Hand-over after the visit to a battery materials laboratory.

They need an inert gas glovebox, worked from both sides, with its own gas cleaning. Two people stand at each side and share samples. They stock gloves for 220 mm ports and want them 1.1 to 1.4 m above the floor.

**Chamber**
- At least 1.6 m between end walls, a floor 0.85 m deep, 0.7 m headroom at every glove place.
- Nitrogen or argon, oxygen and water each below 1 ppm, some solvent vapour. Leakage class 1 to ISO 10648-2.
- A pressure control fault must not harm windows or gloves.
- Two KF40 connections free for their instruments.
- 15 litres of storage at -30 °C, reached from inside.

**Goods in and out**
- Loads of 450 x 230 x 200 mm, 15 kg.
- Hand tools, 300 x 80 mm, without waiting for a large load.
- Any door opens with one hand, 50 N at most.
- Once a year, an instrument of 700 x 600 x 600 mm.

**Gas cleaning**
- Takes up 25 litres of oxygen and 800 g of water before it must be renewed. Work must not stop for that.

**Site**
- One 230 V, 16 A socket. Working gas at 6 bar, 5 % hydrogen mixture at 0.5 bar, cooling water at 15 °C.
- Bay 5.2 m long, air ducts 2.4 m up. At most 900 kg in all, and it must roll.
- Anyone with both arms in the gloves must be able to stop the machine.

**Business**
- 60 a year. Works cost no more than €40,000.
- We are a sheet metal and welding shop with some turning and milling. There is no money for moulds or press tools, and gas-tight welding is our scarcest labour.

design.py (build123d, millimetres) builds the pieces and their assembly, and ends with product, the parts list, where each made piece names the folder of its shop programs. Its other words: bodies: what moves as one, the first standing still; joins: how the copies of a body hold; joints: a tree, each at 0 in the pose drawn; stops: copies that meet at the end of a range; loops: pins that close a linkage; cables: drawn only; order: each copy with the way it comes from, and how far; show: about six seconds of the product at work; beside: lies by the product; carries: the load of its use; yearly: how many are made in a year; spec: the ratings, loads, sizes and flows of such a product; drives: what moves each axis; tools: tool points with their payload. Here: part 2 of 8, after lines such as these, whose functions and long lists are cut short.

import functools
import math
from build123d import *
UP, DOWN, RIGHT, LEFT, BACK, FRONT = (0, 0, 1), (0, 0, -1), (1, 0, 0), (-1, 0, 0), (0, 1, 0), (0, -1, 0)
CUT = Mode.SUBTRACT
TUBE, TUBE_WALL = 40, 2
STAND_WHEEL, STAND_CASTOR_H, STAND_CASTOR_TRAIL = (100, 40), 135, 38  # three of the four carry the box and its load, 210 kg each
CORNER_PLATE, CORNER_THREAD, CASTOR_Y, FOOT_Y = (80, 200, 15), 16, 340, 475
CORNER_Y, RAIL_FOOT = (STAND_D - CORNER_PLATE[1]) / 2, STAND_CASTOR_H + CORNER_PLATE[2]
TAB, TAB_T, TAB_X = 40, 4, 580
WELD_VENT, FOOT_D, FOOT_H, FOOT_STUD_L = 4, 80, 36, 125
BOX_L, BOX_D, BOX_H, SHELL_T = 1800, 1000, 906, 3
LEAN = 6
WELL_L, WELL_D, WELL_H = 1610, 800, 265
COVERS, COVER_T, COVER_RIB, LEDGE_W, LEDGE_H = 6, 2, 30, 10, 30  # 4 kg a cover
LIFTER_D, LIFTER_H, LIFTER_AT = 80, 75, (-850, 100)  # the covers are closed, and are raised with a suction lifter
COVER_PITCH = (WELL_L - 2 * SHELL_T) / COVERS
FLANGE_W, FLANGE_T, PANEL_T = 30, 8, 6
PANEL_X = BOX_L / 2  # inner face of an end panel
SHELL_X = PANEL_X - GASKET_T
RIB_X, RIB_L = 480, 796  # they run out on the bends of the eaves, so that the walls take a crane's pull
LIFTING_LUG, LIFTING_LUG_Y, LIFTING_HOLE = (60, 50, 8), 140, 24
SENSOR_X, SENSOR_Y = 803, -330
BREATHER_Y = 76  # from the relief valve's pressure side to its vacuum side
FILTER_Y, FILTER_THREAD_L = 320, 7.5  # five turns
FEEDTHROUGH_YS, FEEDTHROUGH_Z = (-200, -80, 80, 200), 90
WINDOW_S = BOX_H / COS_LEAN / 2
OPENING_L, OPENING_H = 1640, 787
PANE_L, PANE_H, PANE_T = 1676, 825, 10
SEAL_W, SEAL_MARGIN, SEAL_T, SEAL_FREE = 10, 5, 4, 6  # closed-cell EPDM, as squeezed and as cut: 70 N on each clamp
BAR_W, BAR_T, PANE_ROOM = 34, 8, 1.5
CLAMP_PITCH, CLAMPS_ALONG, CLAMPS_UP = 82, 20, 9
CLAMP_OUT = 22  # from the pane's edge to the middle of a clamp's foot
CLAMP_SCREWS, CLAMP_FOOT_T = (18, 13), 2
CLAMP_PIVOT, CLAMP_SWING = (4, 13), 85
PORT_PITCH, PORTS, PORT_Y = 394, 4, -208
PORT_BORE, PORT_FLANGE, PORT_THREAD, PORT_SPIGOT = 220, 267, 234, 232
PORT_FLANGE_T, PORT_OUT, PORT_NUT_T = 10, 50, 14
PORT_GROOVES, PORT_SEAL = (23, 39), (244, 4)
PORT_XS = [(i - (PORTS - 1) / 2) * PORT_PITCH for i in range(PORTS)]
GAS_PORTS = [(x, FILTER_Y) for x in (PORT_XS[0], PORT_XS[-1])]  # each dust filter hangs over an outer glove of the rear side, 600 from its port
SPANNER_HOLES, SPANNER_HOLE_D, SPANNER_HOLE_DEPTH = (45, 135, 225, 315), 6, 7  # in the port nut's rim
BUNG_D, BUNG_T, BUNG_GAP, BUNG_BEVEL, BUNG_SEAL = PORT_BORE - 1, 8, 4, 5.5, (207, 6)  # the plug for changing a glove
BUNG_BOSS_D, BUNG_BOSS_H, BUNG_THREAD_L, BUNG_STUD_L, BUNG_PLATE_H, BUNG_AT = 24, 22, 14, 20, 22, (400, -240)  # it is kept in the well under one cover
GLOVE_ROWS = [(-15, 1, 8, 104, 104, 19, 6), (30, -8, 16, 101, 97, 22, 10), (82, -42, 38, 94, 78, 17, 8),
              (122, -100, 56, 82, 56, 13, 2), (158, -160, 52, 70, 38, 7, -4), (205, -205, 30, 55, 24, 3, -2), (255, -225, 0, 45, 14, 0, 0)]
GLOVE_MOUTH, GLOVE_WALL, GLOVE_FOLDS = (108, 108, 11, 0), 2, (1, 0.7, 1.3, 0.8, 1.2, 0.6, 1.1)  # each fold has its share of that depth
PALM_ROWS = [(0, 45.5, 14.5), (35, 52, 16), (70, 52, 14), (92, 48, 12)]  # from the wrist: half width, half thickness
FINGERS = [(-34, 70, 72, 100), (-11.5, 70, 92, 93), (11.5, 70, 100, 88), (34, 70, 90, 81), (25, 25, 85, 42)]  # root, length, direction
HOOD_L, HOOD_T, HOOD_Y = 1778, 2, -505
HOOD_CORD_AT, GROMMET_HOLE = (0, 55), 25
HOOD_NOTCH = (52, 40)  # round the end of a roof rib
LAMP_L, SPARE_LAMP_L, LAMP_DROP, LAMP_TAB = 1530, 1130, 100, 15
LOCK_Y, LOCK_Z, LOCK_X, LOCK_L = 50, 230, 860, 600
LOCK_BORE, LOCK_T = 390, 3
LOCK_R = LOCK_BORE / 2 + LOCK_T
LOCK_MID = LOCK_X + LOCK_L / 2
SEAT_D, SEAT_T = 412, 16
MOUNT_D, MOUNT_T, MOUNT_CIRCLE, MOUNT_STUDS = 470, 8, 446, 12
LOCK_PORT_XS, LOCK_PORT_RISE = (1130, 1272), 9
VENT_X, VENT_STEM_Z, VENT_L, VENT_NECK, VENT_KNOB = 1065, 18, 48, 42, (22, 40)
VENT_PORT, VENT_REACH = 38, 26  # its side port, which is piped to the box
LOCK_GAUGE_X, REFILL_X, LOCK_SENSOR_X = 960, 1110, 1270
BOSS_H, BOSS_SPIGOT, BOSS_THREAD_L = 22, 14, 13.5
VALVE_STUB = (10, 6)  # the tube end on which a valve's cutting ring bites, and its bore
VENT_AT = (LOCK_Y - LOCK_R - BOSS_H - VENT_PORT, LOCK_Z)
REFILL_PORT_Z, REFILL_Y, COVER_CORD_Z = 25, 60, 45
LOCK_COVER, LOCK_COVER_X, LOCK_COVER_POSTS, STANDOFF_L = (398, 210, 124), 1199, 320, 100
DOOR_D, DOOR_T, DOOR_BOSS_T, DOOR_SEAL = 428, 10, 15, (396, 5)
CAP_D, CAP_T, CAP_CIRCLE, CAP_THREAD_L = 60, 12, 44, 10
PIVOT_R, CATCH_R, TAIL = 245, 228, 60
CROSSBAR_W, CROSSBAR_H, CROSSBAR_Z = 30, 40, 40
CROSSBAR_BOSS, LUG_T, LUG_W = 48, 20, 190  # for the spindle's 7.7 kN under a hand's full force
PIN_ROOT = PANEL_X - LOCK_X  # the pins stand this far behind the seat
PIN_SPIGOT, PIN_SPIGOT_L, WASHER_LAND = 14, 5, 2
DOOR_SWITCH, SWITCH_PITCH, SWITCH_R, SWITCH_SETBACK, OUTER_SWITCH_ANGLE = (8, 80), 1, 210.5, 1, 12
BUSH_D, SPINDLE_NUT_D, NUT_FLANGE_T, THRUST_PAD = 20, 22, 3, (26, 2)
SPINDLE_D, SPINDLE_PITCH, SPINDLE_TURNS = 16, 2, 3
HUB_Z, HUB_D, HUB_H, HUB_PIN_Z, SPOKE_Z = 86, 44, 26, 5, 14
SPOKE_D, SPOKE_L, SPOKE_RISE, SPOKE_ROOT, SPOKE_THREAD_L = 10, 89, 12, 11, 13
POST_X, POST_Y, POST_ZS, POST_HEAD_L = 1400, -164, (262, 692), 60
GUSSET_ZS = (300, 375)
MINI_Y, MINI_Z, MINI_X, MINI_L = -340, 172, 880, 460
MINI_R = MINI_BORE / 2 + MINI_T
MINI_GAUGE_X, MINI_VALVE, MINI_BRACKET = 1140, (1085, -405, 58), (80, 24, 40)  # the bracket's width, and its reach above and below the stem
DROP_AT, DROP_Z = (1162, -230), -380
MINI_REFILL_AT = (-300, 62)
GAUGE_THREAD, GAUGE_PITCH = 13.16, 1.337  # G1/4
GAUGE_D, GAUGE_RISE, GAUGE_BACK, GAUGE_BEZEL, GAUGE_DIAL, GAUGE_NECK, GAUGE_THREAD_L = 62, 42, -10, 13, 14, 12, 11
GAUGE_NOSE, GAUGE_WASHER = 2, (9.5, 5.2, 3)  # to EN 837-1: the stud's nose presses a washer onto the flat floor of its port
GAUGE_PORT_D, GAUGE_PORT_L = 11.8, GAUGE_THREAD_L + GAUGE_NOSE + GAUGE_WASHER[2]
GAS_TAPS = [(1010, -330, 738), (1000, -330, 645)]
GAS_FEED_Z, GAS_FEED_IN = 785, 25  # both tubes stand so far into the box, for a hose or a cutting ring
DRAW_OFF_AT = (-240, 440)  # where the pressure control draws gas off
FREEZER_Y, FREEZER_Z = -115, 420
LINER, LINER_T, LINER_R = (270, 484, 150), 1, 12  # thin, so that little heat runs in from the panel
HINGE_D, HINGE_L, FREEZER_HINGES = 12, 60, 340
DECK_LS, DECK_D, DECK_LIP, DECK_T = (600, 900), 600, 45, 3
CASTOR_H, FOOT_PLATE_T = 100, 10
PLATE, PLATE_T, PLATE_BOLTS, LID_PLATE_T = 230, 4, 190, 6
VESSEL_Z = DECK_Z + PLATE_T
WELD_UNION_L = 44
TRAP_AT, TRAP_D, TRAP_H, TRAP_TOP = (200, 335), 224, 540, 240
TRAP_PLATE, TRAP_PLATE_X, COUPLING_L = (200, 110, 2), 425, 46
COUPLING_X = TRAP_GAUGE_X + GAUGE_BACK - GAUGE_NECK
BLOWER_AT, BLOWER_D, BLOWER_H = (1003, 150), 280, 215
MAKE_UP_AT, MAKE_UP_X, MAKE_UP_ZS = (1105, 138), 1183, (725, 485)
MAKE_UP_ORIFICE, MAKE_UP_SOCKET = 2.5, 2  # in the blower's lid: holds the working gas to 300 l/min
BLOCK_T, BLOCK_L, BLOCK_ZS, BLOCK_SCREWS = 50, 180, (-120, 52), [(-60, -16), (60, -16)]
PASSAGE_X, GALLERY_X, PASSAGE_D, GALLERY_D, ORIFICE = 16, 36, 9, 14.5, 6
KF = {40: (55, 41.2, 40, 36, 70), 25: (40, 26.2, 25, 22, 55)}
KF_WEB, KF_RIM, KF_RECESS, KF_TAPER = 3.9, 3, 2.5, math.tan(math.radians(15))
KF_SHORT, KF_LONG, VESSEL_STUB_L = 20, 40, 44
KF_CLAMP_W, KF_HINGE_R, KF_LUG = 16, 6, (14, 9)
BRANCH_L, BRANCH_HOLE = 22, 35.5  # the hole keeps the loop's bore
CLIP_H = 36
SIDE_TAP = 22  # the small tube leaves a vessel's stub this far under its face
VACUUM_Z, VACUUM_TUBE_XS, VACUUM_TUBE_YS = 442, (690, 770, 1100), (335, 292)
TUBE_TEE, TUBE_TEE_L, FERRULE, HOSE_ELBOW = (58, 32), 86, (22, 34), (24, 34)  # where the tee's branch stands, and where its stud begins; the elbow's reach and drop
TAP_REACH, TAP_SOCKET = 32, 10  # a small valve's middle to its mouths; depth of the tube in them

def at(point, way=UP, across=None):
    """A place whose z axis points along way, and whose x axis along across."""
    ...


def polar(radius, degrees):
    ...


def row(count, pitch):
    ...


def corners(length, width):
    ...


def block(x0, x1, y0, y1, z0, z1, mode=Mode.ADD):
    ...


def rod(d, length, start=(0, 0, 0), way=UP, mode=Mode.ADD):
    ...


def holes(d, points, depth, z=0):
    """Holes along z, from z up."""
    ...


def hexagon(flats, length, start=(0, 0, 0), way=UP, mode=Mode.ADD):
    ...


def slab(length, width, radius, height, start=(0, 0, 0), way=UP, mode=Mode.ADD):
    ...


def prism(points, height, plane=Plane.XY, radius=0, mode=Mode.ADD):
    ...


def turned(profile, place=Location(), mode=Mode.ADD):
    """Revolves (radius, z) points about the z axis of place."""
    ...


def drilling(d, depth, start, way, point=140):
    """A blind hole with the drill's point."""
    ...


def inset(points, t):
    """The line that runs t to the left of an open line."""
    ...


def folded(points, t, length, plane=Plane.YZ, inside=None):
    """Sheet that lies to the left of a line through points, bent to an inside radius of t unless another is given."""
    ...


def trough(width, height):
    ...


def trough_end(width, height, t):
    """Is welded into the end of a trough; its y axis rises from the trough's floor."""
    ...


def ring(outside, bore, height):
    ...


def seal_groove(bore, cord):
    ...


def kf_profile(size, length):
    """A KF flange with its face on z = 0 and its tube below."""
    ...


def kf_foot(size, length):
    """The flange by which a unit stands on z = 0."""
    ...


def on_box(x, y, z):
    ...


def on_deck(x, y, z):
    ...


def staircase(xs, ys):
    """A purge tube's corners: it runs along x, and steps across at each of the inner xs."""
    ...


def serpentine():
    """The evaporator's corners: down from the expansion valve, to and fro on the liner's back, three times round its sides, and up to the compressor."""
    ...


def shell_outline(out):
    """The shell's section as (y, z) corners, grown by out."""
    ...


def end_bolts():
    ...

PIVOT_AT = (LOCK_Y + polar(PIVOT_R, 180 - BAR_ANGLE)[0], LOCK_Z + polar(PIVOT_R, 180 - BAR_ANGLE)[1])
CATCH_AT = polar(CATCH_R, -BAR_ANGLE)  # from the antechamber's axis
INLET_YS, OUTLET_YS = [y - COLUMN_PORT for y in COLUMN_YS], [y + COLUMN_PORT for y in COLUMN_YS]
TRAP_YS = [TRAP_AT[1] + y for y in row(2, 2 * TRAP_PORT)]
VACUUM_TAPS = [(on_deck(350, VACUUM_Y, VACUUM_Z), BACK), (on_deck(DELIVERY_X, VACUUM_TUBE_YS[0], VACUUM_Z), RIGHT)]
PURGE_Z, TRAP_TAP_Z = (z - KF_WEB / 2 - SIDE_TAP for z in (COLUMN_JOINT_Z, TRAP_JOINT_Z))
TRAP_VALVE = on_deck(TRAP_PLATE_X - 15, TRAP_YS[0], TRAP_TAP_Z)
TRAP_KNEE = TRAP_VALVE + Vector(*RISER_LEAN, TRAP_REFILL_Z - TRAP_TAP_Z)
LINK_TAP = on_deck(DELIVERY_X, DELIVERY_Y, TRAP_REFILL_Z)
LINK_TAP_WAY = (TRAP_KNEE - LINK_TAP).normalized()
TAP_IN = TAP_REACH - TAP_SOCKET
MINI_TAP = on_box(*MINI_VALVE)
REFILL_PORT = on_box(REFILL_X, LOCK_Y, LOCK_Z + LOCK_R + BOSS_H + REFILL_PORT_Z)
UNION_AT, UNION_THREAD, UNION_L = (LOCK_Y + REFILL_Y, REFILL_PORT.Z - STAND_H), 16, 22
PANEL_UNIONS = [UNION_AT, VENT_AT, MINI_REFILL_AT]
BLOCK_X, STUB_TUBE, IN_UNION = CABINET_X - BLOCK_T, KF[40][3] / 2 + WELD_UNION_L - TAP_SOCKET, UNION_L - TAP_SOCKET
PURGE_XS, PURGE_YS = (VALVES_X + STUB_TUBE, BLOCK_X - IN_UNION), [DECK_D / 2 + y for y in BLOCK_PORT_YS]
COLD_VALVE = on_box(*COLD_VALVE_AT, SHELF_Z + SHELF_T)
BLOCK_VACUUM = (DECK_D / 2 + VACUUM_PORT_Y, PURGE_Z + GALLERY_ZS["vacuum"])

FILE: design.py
TUBES = {
    "Refill tube": (10, [MINI_TAP - Vector(TAP_IN, 0), on_box(975, *MINI_VALVE[1:]), on_box(1040, -350, -15), *[on_box(x, *MINI_REFILL_AT) for x in (1055, PANEL_X - UNION_L)]]),
    "Chamber tube": (10, [MINI_TAP + Vector(0, TAP_IN), on_box(MINI_VALVE[0], MINI_Y, MINI_VALVE[2]), on_box(MINI_VALVE[0], MINI_Y, MINI_Z - MINI_R)]),
    "Drop tube": (10, [MINI_TAP + Vector(TAP_IN, 0), on_box(DROP_AT[0], *MINI_VALVE[1:]), on_box(*DROP_AT, MINI_VALVE[2]), on_box(*DROP_AT, DROP_Z)]),
    "Balance tube": (10, [REFILL_PORT + Vector(p) for p in ((14, 0), (55, 0), (55, REFILL_Y), (PANEL_X - UNION_L - REFILL_X, REFILL_Y))]),
    "Vent tube": (10, [on_box(x, *VENT_AT) for x in (PANEL_X - UNION_L, VENT_X - VENT_REACH + TAP_SOCKET)]),
    "Upper feed tube": (6, [on_box(PANEL_X - GAS_FEED_IN, GAS_TAPS[0][1], GAS_FEED_Z), on_box(*GAS_TAPS[0][:2], GAS_FEED_Z), on_box(*GAS_TAPS[0]) + Vector(0, 0, 14)]),
    "Lower feed tube": (6, [on_box(PANEL_X - GAS_FEED_IN, *GAS_TAPS[1][1:]), on_box(*GAS_TAPS[1]) - Vector(14, 0)]),
    "Outer purge tube": (10, staircase([PURGE_XS[0], 903, 1108, PURGE_XS[1]], [INLET_YS[0], 140, PURGE_YS[0]])),
    "Inner purge tube": (10, staircase([PURGE_XS[0], 1090, PURGE_XS[1]], [OUTLET_YS[0], PURGE_YS[1]])),
    "Make-up tube": (10, [*[on_deck(BLOCK_X + PASSAGE_X, DECK_D / 2, z) for z in (PURGE_Z + BLOCK_ZS[1] + IN_UNION, MAKE_UP_ZS[0])], *[on_deck(MAKE_UP_X, MAKE_UP_AT[1], z) for z in MAKE_UP_ZS],
                          *[on_deck(*MAKE_UP_AT, z) for z in (MAKE_UP_ZS[1], VESSEL_Z + BLOWER_H + LID_PLATE_T - MAKE_UP_SOCKET + WELD_UNION_L - TAP_SOCKET)]]),
    "Trap tube": (10, [on_deck(TRAP_AT[0] + STUB_TUBE, TRAP_YS[0], TRAP_TAP_Z), TRAP_VALVE - Vector(TAP_IN, 0)]),
    "Gauge tube": (10, [on_deck(x, TRAP_YS[1], TRAP_TAP_Z) for x in (TRAP_AT[0] + STUB_TUBE, COUPLING_X - COUPLING_L + TAP_SOCKET)]),
    "Trap riser": (10, [*[TRAP_VALVE + Vector(0, 0, z) for z in (TAP_IN, 2 * TAP_REACH)], TRAP_KNEE, LINK_TAP + LINK_TAP_WAY * KF[40][2] / 2]),
    "Vacuum tube": (10, [VACUUM_TAPS[1][0] + Vector(KF[25][2] / 2 + TUBE_TEE_L - TAP_SOCKET, 0), *[on_deck(x, VACUUM_TUBE_YS[k > 0], VACUUM_Z) for k, x in enumerate(VACUUM_TUBE_XS)],
                         *[on_deck(x, *BLOCK_VACUUM) for x in (VACUUM_TUBE_XS[-1], PURGE_XS[1])]]),
    "Liquid line": (6, [COLD_VALVE + Vector(p) for p in ((0, 0, 42), (0, 0, 64), (-24, 0, 110), (-33, 0, 170), (-24, 0, 228), (0, 0, 268), (38, 0, 285), (110, 60, 285), (110, 60, 215))]),
    "Charging tube": (6, [COLD_VALVE + Vector(p) for p in ((-9, 0, 36), (-72, 0, 36), (-72, 0, -8))]),
    "Evaporator": (6, serpentine()),
}


# ---- Standard parts

def cap_screw(d, length):
    head = {4: 7, 5: 8.5, 6: 10, 8: 13}[d]
    with BuildPart() as screw:
        rod(d, length, way=DOWN)
        rod(head, d)
        hexagon({4: 3, 5: 4, 6: 5, 8: 6}[d], 0.55 * d, (0, 0, d), DOWN, CUT)
    return screw.part


def hex_nut(d, flats, height, dome=False):
    with BuildPart() as nut:
        hexagon(flats, height)
        if dome:
            r = 0.47 * flats
            turned([(0, height), (r, height), (r, 2 * d - r), (0.87 * r, 2 * d - r / 2), (r / 2, 2 * d - 0.13 * r), (0, 2 * d)])
        rod(d, 1.2 * d if dome else height, mode=CUT)
    return nut.part


def weld_stud(d, length):
    with BuildPart() as stud:
        rod(d, length)
        rod(d + 1.5, 1)
    return stud.part


def make_weld_screw_m8():
    """Its head is welded tight all round, inside the box."""
    with BuildPart() as screw:
        rod(8, 25)
        rod(18, 2, way=DOWN)
    return screw.part


def o_ring(bore, cord):
    with BuildPart() as seal:
        Torus((bore + cord) / 2, cord / 2)
    return seal.part


def make_flange_nut_m6():
    with BuildPart() as nut:
        rod(14, 1.2)
        hexagon(10, 6)
        rod(6, 6, mode=CUT)
    return nut.part


def make_shoulder_screw():
    with BuildPart() as screw:
        turned([(0, -11), (3, -11), (3, 0), (4, 0), (4, 12), (6.5, 12), (6.5, 17.5), (0, 17.5)])
        hexagon(4, 3, (0, 0, 17.5), DOWN, CUT)
    return screw.part


def make_standoff():
    with BuildPart() as post:
        hexagon(10, STANDOFF_L)
        rod(6, 14, mode=CUT)
        rod(8, 1.2, mode=CUT)
        rod(6, 14, (0, 0, STANDOFF_L), DOWN, CUT)
    return post.part


def make_castor():
    """Swivel, fork, brake and wheel are drawn as one"""
    with BuildPart() as castor:
        rod(12, FOOT_PLATE_T)
        rod(58, 16, way=DOWN)
        for y in (19, -16):
            prism([(-26, -15), (26, -15), (38, -70), (14, -74)], 3, Plane.XZ.offset(-y), 4)
        prism([(20, -15), (58, -20), (86, -34), (85, -36), (57, -22.5), (20, -17.5)], 32, Plane.XZ.offset(-16))  # brake pedal
        rod(10, 44, (26, -22, 37.5 - CASTOR_H), BACK)
        turned([(0, -14), (33, -14), (37.5, -9), (37.5, 9), (33, 14), (0, 14)], at((26, 0, 37.5 - CASTOR_H), BACK, DOWN))
    return castor.part


def make_stand_castor():
    """Swivel, fork, brake and wheel are drawn as one"""
    rim, side, trail = STAND_WHEEL[0] / 2, STAND_WHEEL[1] / 2, STAND_CASTOR_TRAIL
    axle, cheek = rim - STAND_CASTOR_H, side + 3
    with BuildPart() as castor:
        rod(CORNER_THREAD, CORNER_PLATE[2])
        rod(78, 24, way=DOWN)
        for y in (cheek + 4, -cheek):
            prism([(-28, -22), (32, -22), (trail + 18, axle - 10), (trail - 12, axle - 17)], 4, Plane.XZ.offset(-y), 5)
        prism([(28, -22), (72, -26), (100, -40), (99, -43), (71, -29), (28, -25)], 2 * cheek, Plane.XZ.offset(-cheek))  # brake pedal
        rod(12, 2 * cheek + 18, (trail, -cheek - 9, axle), BACK)
        turned([(0, -side), (rim - 4, -side), (rim, 5 - side), (rim, side - 5), (rim - 4, side), (0, side)], at((trail, 0, axle), BACK, DOWN))
    return castor.part


def make_levelling_foot():
    with BuildPart() as foot:
        turned([(0, 0), (FOOT_D / 2, 0), (FOOT_D / 2, 5), (15, 26), (0, 26)])
        hexagon(24, FOOT_H - 26, (0, 0, 26))
        rod(CORNER_THREAD, FOOT_STUD_L, (0, 0, FOOT_H))
    return foot.part


def make_hinge_pin():
    with BuildPart() as half:
        turned([(0, -HINGE_L / 2), (3, -HINGE_L / 2), (HINGE_D / 2 - 0.5, 5 - HINGE_L / 2), (HINGE_D / 2 - 0.5, 0), (3.5, 0), (3.5, 18), (0, 18)])
        block(-HINGE_D, 0, -HINGE_D / 2, -3.8, 5 - HINGE_L / 2, -1)  # weld flag
    return half.part


def make_hinge_barrel():
    with BuildPart() as half:
        turned([(0, HINGE_L / 2), (3, HINGE_L / 2), (HINGE_D / 2 - 0.5, HINGE_L / 2 - 5), (HINGE_D / 2 - 0.5, 0), (3.6, 0), (3.6, 19), (0, 19)])
        block(0, HINGE_D, -HINGE_D / 2, -3.8, 1, HINGE_L / 2 - 5)  # weld flag
    return half.part


def kf_flange(size, length):
    with BuildPart() as flange:
        turned(kf_profile(size, length))
    return flange.part


def kf_ring(size):
    """Centring ring with its O-ring as squeezed."""
    outside, lip, half = KF[size][0] / 2 - 1, KF[size][1] / 2 - 0.1, KF_WEB / 2
    with BuildPart() as centring:
        turned([(lip - 1, -4), (lip, -4), (lip, -half), (outside, -half), (outside, half), (lip, half), (lip, 4), (lip - 1, 4)])
    return centring.part


def kf_clamp(size, keep):
    """One of a clamp's two hinged halves."""
    rim, bore, outside, side, (reach, lug) = KF[size][0] / 2, KF[size][0] / 2 - 4, KF[size][4] / 2, KF_CLAMP_W / 2, KF_LUG
    hinge, bolt, half = Vector(-outside - KF_HINGE_R / 2, 0), outside + 8, lambda r: KF_RIM + KF_WEB / 2 + KF_TAPER * (rim - r)
    flank = 180 - math.degrees(math.acos((outside - KF_HINGE_R) / hinge.length))
    with BuildPart() as clamp:
        with BuildSketch():
            with BuildLine():
                RadiusArc(hinge - Vector(KF_HINGE_R, 0), hinge + polar(KF_HINGE_R, flank), KF_HINGE_R)
                Line(hinge + polar(KF_HINGE_R, flank), polar(outside, flank))
                RadiusArc(polar(outside, flank), polar(outside, 28), outside)
                Polyline(polar(outside, 28), (outside + 2, lug), (outside + reach, lug), (outside + reach, 0))
                mirror(about=Plane.XZ)
            make_face()
        extrude(amount=side, both=True)
        chamfer(clamp.edges().filter_by(Plane.XY), 1.5)
        block(outside - 2, outside + reach, -1.5, 1.5, -side, side, CUT)
        for way in (UP, DOWN):
            rod(4, 1, hinge - Vector(way) * side, way, CUT)  # the hinge's rivet
        rod(5, 30, (bolt, lug - 1, 0), FRONT)  # swing bolt
        turned([(0, lug), (5, lug), (4, lug + 9), (0, lug + 9)], at((bolt, 0, 0), FRONT))
        for wing in (-1, 1):
            prism([(-lug, 2 * wing), (-lug - 7, 13 * wing), (-lug - 16, 13 * wing), (-lug - 16, 6 * wing), (-lug - 8, 2 * wing)], 2.4, Plane.YZ.offset(bolt - 1.2), 2)
        turned([(0, -side), (bore, -side), (bore, -half(bore)), (rim + 1, -half(rim + 1)), (rim + 1, half(rim + 1)), (bore, half(bore)), (bore, side), (0, side)], mode=CUT)
        split(bisect_by=Plane.XZ, keep=keep)
    return clamp.part


def kf_cap(size, d=0, height=0, bore=0):
    """A blank flange face down, with a body or a nipple on its back."""
    with BuildPart() as cap:
        kf_foot(size, 6)
        rod(KF[size][2], 6 - KF_RECESS, (0, 0, KF_RECESS))
        if d:
            rod(d, height, (0, 0, 6))
        if bore:
            rod(bore, height + 6, mode=CUT)
    return cap.part


def gas_sensor():
    with BuildPart() as sensor:
        add(kf_cap(40, 42, 46))
        rod(16, 18, (0, 0, 52))  # plug
        rod(18, 60, (0, 0, KF_RECESS), DOWN)  # probe
    return sensor.part


def make_relief_valve():
    """Before panes or gloves are strained, one disc lets gas off under the cap; the other, in the pot beside it, lets air in faster than the pump draws"""
    with BuildPart() as valve:
        add(kf_cap(40, 40, 22))
        turned([(0, 28), (34, 28), (34, 56), (38, 56), (38, 66), (32, 72), (0, 72)])
        block(-16, 16, 0, BREATHER_Y, 20, 40)
        turned([(16, 20), (30, 20), (30, 56), (33, 56), (33, 64), (0, 64), (0, 30), (16, 30)], Pos(0, BREATHER_Y))
        rod(32, 36, mode=CUT)
        with Locations((0, 0, 48)):
            with PolarLocations(34, 8):
                Box(12, 16, 10, mode=CUT)
    return valve.part


def pipe_clip(keep):
    """One of a clip's two halves."""
    with BuildPart() as clip:
        rod(48, 20, (0, 0, -10))
        rod(14, CLIP_H, way=RIGHT)
        block(-3, 3, -36, 36, -8, 8)
        for y in row(2, 60):
            rod(9, 14, (-7, y, 0), RIGHT)  # screw and nut
        rod(KF[40][2], 20, (0, 0, -10), mode=CUT)
        split(bisect_by=Plane.YZ, keep=keep)
    return clip.part


def make_branch():
    """A saddle on a pipe that runs along x."""
    with BuildPart() as branch:
        add(ring(KF[40][2], KF[40][3], BRANCH_L - 6).moved(Pos(0, 0, 6)))
        rod(KF[40][2], 60, (-30, 0, 0), RIGHT, CUT)
    return branch.part


def make_vessel_stub():
    with BuildPart() as stub:
        turned(kf_profile(40, VESSEL_STUB_L))
        rod(10.1, 25, (0, 0, -SIDE_TAP), BACK, CUT)
    return stub.part


def make_three_way_valve():
    with BuildPart() as valve:
        Box(30, 28, 30)
        rod(16, 10, (0, 0, 15))
        for way in (RIGHT, LEFT, DOWN):
            rod(14, TAP_REACH, way=way)
            hexagon(19, 12, Vector(way) * (TAP_REACH - 12), way)
        for way in (RIGHT, LEFT, DOWN):
            rod(10, TAP_SOCKET, Vector(way) * TAP_IN, way, CUT)
        rod(7, 2 * TAP_IN, (-TAP_IN, 0, 0), RIGHT, CUT)
        rod(8.1, 25 + TAP_IN, (0, 0, -TAP_IN), mode=CUT)
        Cylinder(6.05, 12.1, mode=CUT)
    return valve.part


def make_three_way_stem():
    """Shut as drawn; a quarter turn opens the bottom port to either side."""
    with BuildPart() as stem:
        rod(12, 12, (0, 0, -6))
        rod(8, 36)
        block(-4, 4, 3, 4, 25, 36, CUT)
        rod(6, 10, (0, 0, -6), mode=CUT)
        rod(5.5, 6, way=FRONT, mode=CUT)
    return stem.part


def make_three_way_handle():
    """Its long end points to the port that is open."""
    with BuildPart() as handle:
        rod(24, 14, (0, 0, 25))
        prism([(-4, 36), (-11, 0), (-3, -44), (3, -44), (11, 0), (4, 36)], 12, Plane.XY.offset(30), 2.5)
        fillet(handle.faces().sort_by(Axis.Z)[-1].edges(), 2)
        add(make_three_way_stem(), mode=CUT)
    return handle.part


def make_gas_tap():
    with BuildPart() as tap:
        Box(22, 18, 18)
        for way in (RIGHT, LEFT):
            hexagon(14, 11, Vector(way) * 11, way)
            rod(6, 8, Vector(way) * 14, way, CUT)
        rod(4, 28, (-14, 0, 0), RIGHT, CUT)
        rod(8.1, 14, (0, 0, -5), mode=CUT)
    return tap.part


def make_gas_tap_handle():
    with BuildPart() as handle:
        rod(8, 14, (0, 0, -5))
        slab(11, 36, 4, 9, (0, -8, 9))
        rod(4, 10, (0, -5, 0), BACK, CUT)
    return handle.part


def gauge_case(place=Location()):
    r = GAUGE_D / 2
    turned([(0, GAUGE_BACK), (r, GAUGE_BACK), (r, GAUGE_BEZEL), (r + 3, GAUGE_BEZEL), (r + 3, GAUGE_BEZEL + 4), (r + 1, GAUGE_BEZEL + 6), (r - 3, GAUGE_BEZEL + 6), (r - 3, GAUGE_DIAL), (0, GAUGE_DIAL)], place)


def gauge_stud(z, height):
    """Its port's mouth lies at z; the square stays clear of it."""
    turned([(0, 1 - GAUGE_PORT_L), (2.5, 1 - GAUGE_PORT_L), *[(r, -GAUGE_THREAD_L - GAUGE_NOSE) for r in (2.5, GAUGE_WASHER[0] / 2)], (GAUGE_WASHER[0] / 2, 2), (0, 2)], Pos(0, 0, z))
    rod(GAUGE_THREAD, GAUGE_THREAD_L, (0, 0, z), DOWN)
    block(-7, 7, -7, 7, z + 2, z + height)


def make_gauge_washer():
    return ring(*GAUGE_WASHER)


def make_vacuum_gauge():
    with BuildPart() as gauge:
        gauge_stud(0, 14)
        gauge_case(at((0, 0, GAUGE_RISE), FRONT))
    return gauge.part


def make_panel_gauge():
    with BuildPart() as gauge:
        gauge_case()
        gauge_stud(GAUGE_BACK - GAUGE_NECK, GAUGE_NECK)
    return gauge.part


def make_gauge_coupling():
    """The gauge screws in from above, the tube comes in from below."""
    with BuildPart() as coupling:
        hexagon(19, 24, way=DOWN)
        rod(14, COUPLING_L, way=DOWN)
        hexagon(19, 14, (0, 0, -COUPLING_L))
        rod(GAUGE_THREAD, BOSS_THREAD_L, way=DOWN, mode=CUT)
        rod(GAUGE_PORT_D, GAUGE_PORT_L, way=DOWN, mode=CUT)
        rod(6, COUPLING_L, way=DOWN, mode=CUT)
        rod(10, TAP_SOCKET, (0, 0, -COUPLING_L), mode=CUT)
    return coupling.part


def make_gauge_dial():
    with BuildPart() as dial:
        rod(56, 1)
        rod(3, 3)  # arbor
        with Locations((0, 0, 1)):
            with PolarLocations(23, 11, -45, 297):
                Box(6, 1, 0.8, mode=CUT)
    return dial.part


def make_gauge_pointer():
    with BuildPart() as pointer:
        rod(7, 2)
        prism([(-8, -1.5), (23, -0.4), (23, 0.4), (-8, 1.5)], 1, Plane.XY.offset(1))
        rod(3, 2, mode=CUT)
    return pointer.part


# ---- Stand and shell

FOOT_HOLES = [(CORNER_THREAD + 2, z) for z in row(2, 2 * FOOT_Y)]  # the feet's studs rise into the base rails
CORNER_HOLES = [(0, y - CORNER_Y) for y in (CASTOR_Y, FOOT_Y)]


def make_tube_plug():
    with BuildPart() as plug:
        slab(TUBE, TUBE, 1.5 * TUBE_WALL, 2)
        slab(TUBE - 2 * TUBE_WALL, TUBE - 2 * TUBE_WALL, 2, 14, way=DOWN)
    return plug.part


def make_foot_plate():
    with BuildPart() as plate:
        slab(TUBE, 60, 3, FOOT_PLATE_T)
        holes(12, [(0, 0)], FOOT_PLATE_T)
    return plate.part


def make_corner_plate():
    """Takes a castor and a levelling foot"""
    width, length, thickness = CORNER_PLATE
    with BuildPart() as plate:
        slab(width, length, 10, thickness)
        holes(CORNER_THREAD, CORNER_HOLES, thickness)
    return plate.part


def make_stand_tab():
    with BuildPart() as tab:
        slab(60, TAB, 2, TAB_T)
        holes(10, [(0, 0)], TAB_T)
    return tab.part


def make_lifting_lug():
    width, height, thickness = LIFTING_LUG
    with BuildPart() as lug:
        with BuildSketch() as outline:
            Rectangle(width, height, align=(Align.CENTER, Align.MIN))
            fillet(outline.vertices().group_by(Axis.Y)[-1], height / 2)
        extrude(amount=thickness)
        holes(LIFTING_HOLE, [(0, height / 2)], thickness)
    return lug.part


def make_earth_lug():
    with BuildPart() as lug:
        rod(14, 1)
        block(0, 14, -3, 3, 0, 1)
        rod(5.5, 10, (12, 0, 3), RIGHT)
        rod(6.4, 1, mode=CUT)
    return lug.part


WINDOW = Pos(0, -BOX_D / 2, 0) * Rot(90 - LEAN, 0, 0) * Pos(0, WINDOW_S, 0)
ROOF_PORTS = [(x, SENSOR_Y) for x in row(2, 2 * SENSOR_X)]


def shell_half(ports):
    sill, _, _, eave = shell_outline(0)
    with BuildPart() as shell:
        folded([(0, BOX_H), eave, sill, (0, 0)], SHELL_T, 2 * SHELL_X)
        with BuildSketch(Plane(WINDOW)):
            RectangleRounded(OPENING_L, OPENING_H, 10)
        extrude(amount=2 * SHELL_T, both=True, mode=CUT)
        Box(WELL_L - 2 * SHELL_T, WELL_D - 2 * SHELL_T, 4 * SHELL_T, mode=CUT)
        holes(KF[40][2] + 0.2, ports, SHELL_T, BOX_H - SHELL_T)
    return shell.part


def make_shell_half():
    return shell_half(ROOF_PORTS)


def make_rear_shell_half():
    """Is fitted turned round, and has both gas ports."""
    return shell_half(ROOF_PORTS + [(-x, -y) for x, y in GAS_PORTS])


def make_well():
    with BuildPart() as well:
        folded(trough(WELL_D, WELL_H), SHELL_T, WELL_L)
    return well.part


def make_well_end():
    return trough_end(WELL_D, WELL_H, SHELL_T)


def make_well_ledge():
    with BuildPart() as ledge:
        block(-WELL_L / 2 + 10, WELL_L / 2 - 10, 0, LEDGE_W, -LEDGE_H, 0)
    return ledge.part


def make_well_cover():
    """Upside down, as it is folded. Its face is polished for the suction lifter, and its edges to spare the gloves."""
    width, depth = COVER_PITCH - 1.5, WELL_D - 2 * SHELL_T - 2
    with BuildPart() as cover:
        folded(trough(width, COVER_RIB), COVER_T, depth - 2 * LEDGE_W - 4, Plane.XZ)
        slab(width - 4 * COVER_T, depth, 3, COVER_T)
    return cover.part


def make_suction_lifter():
    """Cup, body and lever handle are drawn as one"""
    rim = LIFTER_D / 2
    with BuildPart() as lifter:
        turned([(0, 0), (rim, 0), (rim, 4), (rim - 2, 4), (rim - 4, 14), (rim - 16, 24), (0, 24)])
        slab(LIFTER_D - 10, LIFTER_H - 6, 12, 18, (0, -9, LIFTER_H / 2 + 3), BACK)
        slab(LIFTER_D - 24, 34, 8, 18, (0, -9, LIFTER_H - 31), BACK, CUT)
    return lifter.part


def end_plate(thickness, tapped=()):
    prism(shell_outline(FLANGE_W), thickness, radius=6)
    holes(8, end_bolts(), thickness)
    holes(9, [spot for k, spot in enumerate(end_bolts()) if k not in tapped], thickness)


def end_frame(thickness, out, tapped=()):
    with BuildPart() as frame:
        end_plate(thickness, tapped)
        prism(shell_outline(out), thickness, radius=2 * SHELL_T + out, mode=CUT)
    return frame.part


def make_left_panel():
    with BuildPart() as panel:
        end_plate(PANEL_T)
        slab(LINER[0] + 0.2, LINER[1] + 0.2, LINER_R, PANEL_T, (FREEZER_Y, FREEZER_Z, 0), mode=CUT)
        holes(KF[40][2] + 0.2, [(y, FEEDTHROUGH_Z) for y in FEEDTHROUGH_YS], PANEL_T)
    return panel.part


def switch_notch(thickness, x=0, y=0):
    """Lets the inner door's switch pass beside the barrel, inside the gasket."""
    slab(20, DOOR_SWITCH[0] + 2, 4, thickness, (x + SWITCH_R - 5, y, 0), mode=CUT)


def make_right_panel():
    with BuildPart() as panel:
        end_plate(PANEL_T)
        holes(SEAT_D + 1, [(LOCK_Y, LOCK_Z)], PANEL_T)
        switch_notch(PANEL_T, LOCK_Y, LOCK_Z)
        holes(2 * MINI_R + 0.2, [(MINI_Y, MINI_Z)], PANEL_T)
        holes(10.2, [DRAW_OFF_AT], PANEL_T)
        holes(UNION_THREAD, PANEL_UNIONS, PANEL_T)
        holes(PIN_SPIGOT + 0.2, [PIVOT_AT, (LOCK_Y + CATCH_AT[0], LOCK_Z + CATCH_AT[1])], PANEL_T)
        holes(8.4, [(LOCK_Y + y, LOCK_Z + z) for y, z in MOUNT_HOLES], PANEL_T)
        holes(6.2, [(GAS_TAPS[0][1], GAS_FEED_Z), GAS_TAPS[1][1:]], PANEL_T)
    return panel.part


def clamp_screws(clamps):
    return [(x + dx, CLAMP_OUT + dy) for x in row(clamps, CLAMP_PITCH) for dx, dy in corners(*CLAMP_SCREWS)]


def clamp_bar(length, clamps):
    """Its y axis points away from the pane, whose edge lies at y = 0."""
    with BuildPart() as bar:
        block(-length / 2, length / 2, PANE_ROOM, PANE_ROOM + BAR_W, 0, BAR_T)
        holes(4, clamp_screws(clamps), BAR_T)
    return bar.part


def make_dust_filter():
    with BuildPart() as cartridge:
        turned([(0, -95), (65, -95), (65, -87), (62, -87), (62, -14), (65, -14), (65, -6), (22, -6), (22, 0), (18, 0), (18, FILTER_THREAD_L), (16, FILTER_THREAD_L), (16, -20), (40, -20), (40, -85), (0, -85)])
    return cartridge.part

# ---- Windows and gloves

def make_window_gasket():
    with BuildPart() as gasket:
        slab(OPENING_L + 2 * (SEAL_MARGIN + SEAL_W), OPENING_H + 2 * (SEAL_MARGIN + SEAL_W), 22, SEAL_FREE)
        slab(OPENING_L + 2 * SEAL_MARGIN, OPENING_H + 2 * SEAL_MARGIN, 12, SEAL_FREE, mode=CUT)
    return gasket.part


def make_pane():
    with BuildPart() as pane:
        slab(PANE_L, PANE_H, 5, PANE_T)
        holes(PORT_THREAD + 0.5, [(x, PORT_Y) for x in PORT_XS], PANE_T)
    return pane.part


def make_clamp_foot():
    """Toggle clamp: y points away from the pane."""
    with BuildPart() as foot:
        block(-13, 13, -11, 11, 0, CLAMP_FOOT_T)
        prism([(-11, 0), (11, 0), (11, 14), (7, 19), (-4, 19), (-11, 8)], 9, Plane.YZ.offset(-4.5))
        block(-3.1, 3.1, -11, 11, CLAMP_FOOT_T, 19, CUT)
        rod(4, 9, (-4.5, *CLAMP_PIVOT), RIGHT)
        with Locations(*corners(*CLAMP_SCREWS)):  # its four screws are drawn on it
            rod(4, 6, way=DOWN)
            rod(7, CLAMP_FOOT_T + 2.5)
            with Locations((0, 0, CLAMP_FOOT_T + 2.5)):
                Box(7, 1.2, 2.4, mode=CUT)
    return foot.part


def make_clamp_arm():
    pad_y, pad_z = (OPENING_H + SEAL_W - PANE_H) / 2 + SEAL_MARGIN - CLAMP_OUT, SEAL_T + PANE_T - BAR_T
    with BuildPart() as arm:
        prism([(8, 9), (8, 17), (-4, 23), (-18, 41), (-18, 47), (-24, 47), (-24, 41), (-14, 22), (-48, 22), (-48, 15), (-8, 15), (0, 9)], 6, Plane.YZ.offset(-3))
        rod(9, 15 - pad_z, (0, pad_y, pad_z))
        hexagon(8, 11, (0, pad_y, 15))  # the nuts that set its spindle
        rod(4.1, 6, (-3, *CLAMP_PIVOT), RIGHT, CUT)
    return arm.part


def make_clamp_grip():
    with BuildPart() as grip:
        prism([(-14, -23.5), (0, -26), (14, -23.5), (14, -18.5), (0, -16), (-14, -18.5)], 8, Plane.XY.offset(42))
        block(-3, 3, -24, -18, 42, 47, CUT)
    return grip.part


def make_hooded_clamp():
    """Opens like the others once the hood is off; drawn shut and as one"""
    with BuildPart() as clamp:
        add([make_clamp_foot(), make_clamp_arm(), make_clamp_grip()])
        rod(5, 9, (-4.5, *CLAMP_PIVOT), RIGHT)
    return clamp.part


def grooved(r, z0, z1):
    """A line up a glove port's spigot, with a dip for each cuff ring."""
    return [(r, z0), *[(r - deep, z + along) for z in PORT_GROOVES for deep, along in ((0, -6), (2, -3), (2, 3), (0, 6))], (r, z1)]


def make_port_sleeve():
    bore, spigot, thread, flange, inner = PORT_BORE / 2, PORT_SPIGOT / 2, PORT_THREAD / 2, PORT_FLANGE / 2, -PANE_T - PORT_NUT_T
    with BuildPart() as port:
        turned([(bore, inner + 2), (bore + 2, inner), (thread - 1.5, inner), (thread, inner + 1.5), (thread, 0), (flange, 0), (flange, PORT_FLANGE_T),
                *grooved(spigot, PORT_FLANGE_T, PORT_OUT - 1.5), (spigot - 1.5, PORT_OUT), (bore + 1.5, PORT_OUT), (bore, PORT_OUT - 1.5)])
        fillet(port.edges().group_by(SortBy.LENGTH)[-1].sort_by(Axis.Z)[-1], 9)
        seal_groove(*PORT_SEAL)
    return port.part


def make_port_nut():
    with BuildPart() as nut:
        turned([(PORT_THREAD / 2, 0), (PORT_FLANGE / 2, 0), (PORT_FLANGE / 2, PORT_NUT_T), (PORT_THREAD / 2, PORT_NUT_T)])
        fillet(nut.edges().group_by(SortBy.LENGTH)[-1].sort_by(Axis.Z)[-1], 4)
        for angle in SPANNER_HOLES:
            rod(SPANNER_HOLE_D, 2 * SPANNER_HOLE_DEPTH, (*polar(PORT_FLANGE / 2 - SPANNER_HOLE_DEPTH, angle), SPANNER_HOLE_D), polar(1, angle), CUT)
    return nut.part


def make_bung_disc():
    """Its bevel and the pressure plate's spread the O-ring against the port's bore."""
    rim, boss = BUNG_D / 2, BUNG_BOSS_D / 2 - 0.05
    with BuildPart() as disc:
        turned([(0, 0), (rim - 1, 0), (rim, 1), (rim, BUNG_T - BUNG_BEVEL), (rim - BUNG_BEVEL, BUNG_T), (boss, BUNG_T), (boss, BUNG_BOSS_H - 1), (boss - 1, BUNG_BOSS_H), (0, BUNG_BOSS_H)])
        rod(12, BUNG_THREAD_L, (0, 0, BUNG_BOSS_H), DOWN, CUT)
    return disc.part


def make_bung_plate():
    rim, bore, socket = BUNG_D / 2, BUNG_BOSS_D / 2, BUNG_BOSS_H - BUNG_T + 1
    with BuildPart() as plate:
        turned([(bore + 1, 0), (rim - BUNG_BEVEL, 0), (rim, BUNG_BEVEL), (rim, BUNG_T - 1), (rim - 1, BUNG_T), (bore + 8, BUNG_T), (bore + 8, BUNG_PLATE_H - 1), (bore + 7, BUNG_PLATE_H),
                (6.5, BUNG_PLATE_H), (6.5, socket), (bore, socket), (bore, 1)])
    return plate.part


def glove_section(y, z, droop, wide, thick, depth, twist, thumb, wall):
    frame, dips = Plane(at((0, y, z), (0, *polar(1, -droop)))), [dip for share in GLOVE_FOLDS for dip in (wall, wall + share * depth)]
    angles = [twist - 90 + 360 * k / len(dips) for k in range(len(dips))]
    points = [frame.from_local_coords((thumb * polar(wide - dip, angle)[0], polar(thick - dip, angle)[1])) for dip, angle in zip(dips, angles)]
    return Wire([Edge.make_spline(points, periodic=True, parameters=list(range(len(points) + 1)))])


def glove(thumb):
    """Its y axis runs level into the box; thumb is 1 or -1, along x."""
    wrist_y, wrist_z = GLOVE_ROWS[-1][:2]
    spigot, bore, lip = PORT_SPIGOT / 2, PORT_BORE / 2, PORT_OUT + 1.5
    with BuildPart() as hand:
        for y, wide, thick in PALM_ROWS:
            with BuildSketch(Plane(at((0, wrist_y + y, wrist_z), BACK, UP))):
                Ellipse(wide, thick, rotation=90)
        loft()
        for x, y, length, spread in FINGERS:
            turned([(0, 0), (10.5, 0), (10, length - 9), (8, length - 4), (4.5, length - 1), (0, length)], at((thumb * x, wrist_y + y, wrist_z), (*polar(1, 90 + thumb * (spread - 90)), 0), UP))
    with BuildPart() as cuff:
        turned([*grooved(spigot, 12, PORT_OUT), (0, PORT_OUT), (0, lip), (bore, lip), *grooved(spigot + 1, 16, PORT_OUT + 0.5)[::-1], (spigot + 3, 15), (spigot + 3, 12)], Rot(90 - LEAN, 0, 0))
    outer, inner = ([glove_section(*section, thumb, wall) for section in [(*polar(out, 180 - LEAN), LEAN, *GLOVE_MOUTH), *GLOVE_ROWS]] for out, wall in ((PORT_OUT, 0), (lip, GLOVE_WALL)))
    (*band, front, back), (wrist, *fingers) = cuff.faces().sort_by(SortBy.AREA), hand.faces().sort_by(Axis.Y)
    rims = [Face(face.outer_wire(), [mouth]) for face, mouth in ((front, inner[0]), (back, outer[0]), (wrist, outer[-1]))]
    with BuildPart() as whole:
        add(Solid(Shell([*band, *rims, *fingers, *Shell.make_loft(outer).faces(), *Shell.make_loft(inner).faces(), Face(inner[-1])])).fix())
    return whole.part


# ---- Light hoods

def hood(section, length, studs=()):
    with BuildPart() as cover:
        folded(section, HOOD_T, length)
        for x, y in studs:
            slab(9, 40, 4, HOOD_T, (x, y + 16, -HOOD_T), mode=CUT)  # open to the rear, so that it slides on
        if studs:
            holes(GROMMET_HOLE, [HOOD_CORD_AT], HOOD_T, -HOOD_T)
            for x in row(2, 2 * RIB_X):
                slab(HOOD_NOTCH[0], 2 * HOOD_NOTCH[1], 5, HOOD_T, (x, section[0][0], -HOOD_T), mode=CUT)
    return cover.part


def hood_end(section, depth):
    inner = inset(section, HOOD_T)
    with BuildPart() as end:
        prism([(depth, -HOOD_T), *inner[1:]], HOOD_T, radius=HOOD_T + 0.5)
    return end.part


def lamp(length):
    with BuildPart() as batten:
        block(-length / 2 - 2 * LAMP_TAB, length / 2 + 2 * LAMP_TAB, -15, 15, 0, 2)
        block(-length / 2, length / 2, -22, 22, 0, 14)
        rod(26, length - 10, (5 - length / 2, 0, 29), RIGHT)
        for x in row(2, length - 12):
            block(x - 6, x + 6, -15, 15, 14, 43)
        holes(8, [(x, 0) for x in row(2, length + 2 * LAMP_TAB)], 2)
        hexagon(12, 10, (0, -22, 8), FRONT)  # cord grip
    return batten.part


# ---- Antechambers

LOCK_PORT_WAY = Vector(0, *polar(1, 180 - LOCK_PORT_RISE))
LOCK_PORTS = [(40, LOCK_PORT_XS[0], LOCK_PORT_WAY), (25, LOCK_PORT_XS[1], LOCK_PORT_WAY), (40, LOCK_PORT_XS[0], Vector(BACK))]


def make_large_barrel():
    length = LOCK_L - 2 * SEAT_T
    with BuildPart() as barrel:
        turned([(LOCK_BORE / 2, 0), (LOCK_R, 0), (LOCK_R, length), (LOCK_BORE / 2, length)], at((-length / 2, 0, 0), RIGHT, DOWN))
        for size, x, way in LOCK_PORTS:
            rod(KF[size][2] + 0.2, LOCK_R + 1, (x - LOCK_MID, 0, 0), way, CUT)
        for x in (LOCK_GAUGE_X, REFILL_X, LOCK_SENSOR_X):
            rod(BOSS_SPIGOT + 0.2, LOCK_R + 1, (x - LOCK_MID, 0, 0), UP, CUT)
        rod(BOSS_SPIGOT + 0.2, LOCK_R + 1, (VENT_X - LOCK_MID, 0, 0), FRONT, CUT)
    return barrel.part


MOUNT_HOLES = [polar(MOUNT_CIRCLE / 2, (k + 0.5) * 360 / MOUNT_STUDS) for k in range(MOUNT_STUDS)]


def mount_ring(bore, thickness):
    add(ring(MOUNT_D, bore, thickness))
    holes(10, MOUNT_HOLES, thickness)


def make_gauge_boss():
    spigot, thread_end, floor = BOSS_SPIGOT / 2, BOSS_H - BOSS_THREAD_L, BOSS_H - GAUGE_PORT_L
    with BuildPart() as boss:
        turned([(3, -3), (spigot, -3), (spigot, 0), (11, 0), (11, BOSS_H), (GAUGE_THREAD / 2, BOSS_H), (GAUGE_THREAD / 2, thread_end), (GAUGE_PORT_D / 2, thread_end), (GAUGE_PORT_D / 2, floor), (3, floor)])  # G1/4
    return boss.part


def make_valve_stub():
    """A valve is pushed on, turned to face its tube, and fixed by its own nut"""
    (tube, bore), spigot = (d / 2 for d in VALVE_STUB), BOSS_SPIGOT / 2
    with BuildPart() as stub:
        turned([(bore, -LOCK_T), (spigot, -LOCK_T), (spigot, 2), (tube, 4), (tube, BOSS_H - 0.5), (tube - 0.5, BOSS_H), (bore, BOSS_H)])
    return stub.part


def stub_nut():
    """The nut and cutting ring by which a valve stands on its stub, whose end lies at z = 0."""
    hexagon(19, 12, (0, 0, -TAP_SOCKET))
    rod(VALVE_STUB[0], TAP_SOCKET, way=DOWN, mode=CUT)


def make_refill_valve():
    """Angle body: the tube comes in along y, and the gas leaves downward."""
    with BuildPart() as valve:
        stub_nut()
        rod(16, 10)
        slab(28, 28, 3, 26, (0, 0, 10))
        hexagon(19, 12, (0, 12, REFILL_PORT_Z), BACK)
        slab(30, 36, 5, 32, (0, 0, 36))  # coil
        hexagon(14, 5, (0, 0, 68))
        block(-42, -15, -14, 14, 38, 66)  # plug
        rod(10, TAP_SOCKET, (0, 14, REFILL_PORT_Z), BACK, CUT)
        rod(6, 14, (0, 0, REFILL_PORT_Z), BACK, CUT)
        rod(6, REFILL_PORT_Z + 4, mode=CUT)
    return valve.part


def make_vent_valve():
    """Refills the antechamber by hand: the box's gas comes in at the side and leaves downward. The plug stands along y."""
    with BuildPart() as valve:
        stub_nut()
        rod(16, VENT_L)
        hexagon(19, 7, (0, 0, VENT_L), DOWN)
        with Locations((0, 0, VENT_STEM_Z)):
            Box(22, 22, 20)
        rod(14, VENT_NECK, (0, 0, VENT_STEM_Z), BACK)
        hexagon(17, 8, (0, 18, VENT_STEM_Z), BACK)  # packing nut
        rod(14, VENT_REACH, (0, 0, VENT_PORT), LEFT)
        hexagon(19, 12, (-VENT_REACH, 0, VENT_PORT), RIGHT)
        rod(4, VENT_PORT + 3, mode=CUT)
        rod(5, VENT_REACH, (0, 0, VENT_PORT), LEFT, CUT)
        rod(10, TAP_SOCKET, (-VENT_REACH, 0, VENT_PORT), RIGHT, CUT)
        rod(8.1, VENT_NECK + 6, (0, -6, VENT_STEM_Z), BACK, CUT)
    return valve.part


def make_vent_knob():
    """With its plug, drawn shut."""
    with BuildPart() as knob:
        rod(*VENT_KNOB, (0, 0, VENT_NECK))
        chamfer(knob.edges().filter_by(GeomType.CIRCLE), 2)
        holes(5, [polar(VENT_KNOB[0] / 2 + 1.5, angle) for angle in range(0, 360, 45)], VENT_KNOB[1], VENT_NECK)
        rod(8, VENT_NECK + 6, (0, 0, -6))
        rod(4, 10, (-5, 0, 0), RIGHT, CUT)
    return knob.part


def make_vacuum_sensor():
    with BuildPart() as sensor:
        rod(GAUGE_THREAD, GAUGE_THREAD_L, way=DOWN)
        hexagon(27, 9)
        rod(26, 44)
        rod(15, 62)
        rod(14, 26, (0, 0, 54), LEFT)  # angled plug
    return sensor.part


def make_tube_union():
    """Bored through, so that it slides over the tube and into the panel."""
    with BuildPart() as union:
        rod(UNION_THREAD, UNION_L + 8, (0, 0, -8))
        hexagon(22, 7)
        hexagon(19, 12, (0, 0, UNION_L - 12))
        rod(10, UNION_L + 8, (0, 0, -8), mode=CUT)
    return union.part


def door_lug(reach, switch=None):
    """A saddle that spreads its pin's pull over the barrel's wall."""
    heel, half = math.sqrt(LOCK_R ** 2 - (LUG_W / 2) ** 2), LUG_W / 2
    with BuildPart() as lug:
        with BuildSketch() as outline:
            Polygon((0, -half), (heel + 10, -half), (reach + 20, -20), (reach + 20, 20), (heel + 10, half), (0, half), align=None)
            fillet(outline.vertices().group_by(Axis.X)[-1], 15)
            Circle(LOCK_R, mode=CUT)
        extrude(amount=-LUG_T)
        holes(PIN_SPIGOT + 0.2, [(reach, 0)], LUG_T, -LUG_T)
        if switch:
            holes(DOOR_SWITCH[0], [switch], LUG_T, -LUG_T)
    return lug.part


def make_post_gusset():
    """Fills the wedge between the spring post and the barrel, whose axis is the origin."""
    back, (low, high) = POST_Y + TUBE / 2 - LOCK_Y, (z - LOCK_Z for z in GUSSET_ZS)
    with BuildPart() as gusset:
        prism([(back, low), (0, low), (back + 30, high), (back, high)], PANEL_T)
        rod(2 * LOCK_R, PANEL_T, mode=CUT)
    return gusset.part


DOOR_PROFILE = [(DOOR_D / 2, 0), (DOOR_D / 2, DOOR_T - 2), (DOOR_D / 2 - 2, DOOR_T), (CAP_D / 2 + 8, DOOR_T), (CAP_D / 2 + 3, DOOR_BOSS_T)]


def make_door():
    with BuildPart() as door:
        turned([(0, 0), *DOOR_PROFILE, (0, DOOR_BOSS_T)])
        seal_groove(*DOOR_SEAL)
        holes(5, CAP_HOLES, CAP_THREAD_L, DOOR_BOSS_T - CAP_THREAD_L)
        rod(THRUST_PAD[0] + 0.4, THRUST_PAD[1], (0, 0, DOOR_BOSS_T), DOWN, CUT)
    return door.part


CAP_HOLES = [polar(CAP_CIRCLE / 2, a) for a in (0, 120, 240)]


def make_door_cap():
    with BuildPart() as cap:
        turned([(13.5, 0), (CAP_D / 2, 0), (CAP_D / 2, CAP_T - 1), (CAP_D / 2 - 1, CAP_T), (10.1, CAP_T), (10.1, 6.7), (10.6, 6.2), (13.5, 6.2)])
        holes(5.5, CAP_HOLES, CAP_T)
    return cap.part


SPINDLE_COLLAR = CROSSBAR_Z - NUT_FLANGE_T - SPINDLE_PITCH * SPINDLE_TURNS
RELIEFS = {8: (6, 2.5), 12: (9.4, 3), 16: (13, 4)}  # diameter and width of the groove in which a thread ends


def relief(d, z):
    """A line up from a shoulder at z, through the groove and onto the thread."""
    root, width = RELIEFS[d]
    return [(root / 2, z), (root / 2, z + width), (d / 2, z + width)]


def make_spindle():
    top = HUB_Z + HUB_H
    with BuildPart() as spindle:
        turned([(0, DOOR_BOSS_T), (12.5, DOOR_BOSS_T), (13, DOOR_BOSS_T + 0.5), (13, DOOR_BOSS_T + 6), (10, DOOR_BOSS_T + 6), (10, SPINDLE_COLLAR), *relief(SPINDLE_D, SPINDLE_COLLAR),
                (SPINDLE_D / 2, HUB_Z - 1), (SPINDLE_D / 2 - 1, HUB_Z), (5.98, HUB_Z), (5.98, top - 0.5), (5.48, top), (0, top)])
        rod(4, 20, (0, -10, HUB_Z + HUB_PIN_Z), BACK, CUT)
    return spindle.part


def make_spindle_nut():
    """Pressed into the crossbar from the door's side, so that its flange takes the thrust."""
    seat = (SPINDLE_NUT_D + 0.05) / 2
    with BuildPart() as nut:
        turned([(SPINDLE_D / 2, -NUT_FLANGE_T), (14, -NUT_FLANGE_T), (14, 0), (seat, 0), (seat, CROSSBAR_H - 12), (seat - 0.5, CROSSBAR_H - 10), (SPINDLE_D / 2, CROSSBAR_H - 10)])
    return nut.part


SPOKES = [Rot(0, 0, a) * Pos(0, 0, SPOKE_Z) * Rot(0, 90 - SPOKE_RISE, 0) * Pos(0, 0, SPOKE_ROOT) for a in (0, 120, 240)]
SPOKE_SOCKET = HUB_D / 2 + 2 - SPOKE_ROOT


def make_handle_hub():
    with BuildPart() as hub:
        add(ring(HUB_D, 12, HUB_H))
        chamfer(hub.edges().filter_by(GeomType.CIRCLE).group_by(SortBy.RADIUS)[-1], 1)
        chamfer(hub.edges().filter_by(GeomType.CIRCLE).group_by(SortBy.RADIUS)[0], 0.5)
        rod(4, HUB_D, (0, -HUB_D / 2, HUB_PIN_Z), BACK, CUT)
        for spoke in SPOKES:
            drilling(SPOKE_D + 0.1, SPOKE_SOCKET, (spoke * Pos(0, 0, SPOKE_SOCKET)).position, -Plane(spoke).z_dir, 118)
    return hub.part


def ball_knob(d, depth):
    with BuildPart() as knob:
        with Locations((0, 0, 10)):
            Sphere(12.5)
        split(bisect_by=Plane.XY)
        rod(d, depth, mode=CUT)
    return knob.part


def make_ball_knob():
    return ball_knob(8, 14.5)


def make_tray_knob():
    return ball_knob(6, 12)


def make_crossbar():
    """The spindle is at the origin; the hook opens toward +y."""
    low = -CROSSBAR_H / 2
    with BuildPart() as bar:
        block(-CATCH_R - 15, PIVOT_R + TAIL + 15, -CROSSBAR_W / 2, CROSSBAR_W / 2, low, -low)
        fillet(bar.edges().filter_by(Axis.Z), 3)
        Cylinder(CROSSBAR_BOSS / 2, CROSSBAR_H)
        fillet(bar.edges().filter_by(Axis.Z).filter_by_position(Axis.X, -CROSSBAR_BOSS, CROSSBAR_BOSS), 60)
        holes(SPINDLE_NUT_D, [(0, 0)], CROSSBAR_H, low)
        holes(BUSH_D, [(PIVOT_R, 0)], CROSSBAR_H, low)
        chamfer([edge for edge in bar.edges() if edge.is_closed], 0.5)
        holes(6, [(PIVOT_R + TAIL, 0)], CROSSBAR_H, low)
        with BuildSketch():
            with Locations((-CATCH_R, 14)):
                SlotOverall(40, 13, rotation=90)
        extrude(amount=CROSSBAR_H, both=True, mode=CUT)
    return bar.part


PIVOT_TOP = CROSSBAR_Z + CROSSBAR_H + 0.3
PIN_FOOT = [(0, -PIN_ROOT - PIN_SPIGOT_L), (PIN_SPIGOT / 2 - 0.5, -PIN_ROOT - PIN_SPIGOT_L), (PIN_SPIGOT / 2, 0.5 - PIN_ROOT - PIN_SPIGOT_L), (PIN_SPIGOT / 2, -PIN_ROOT)]
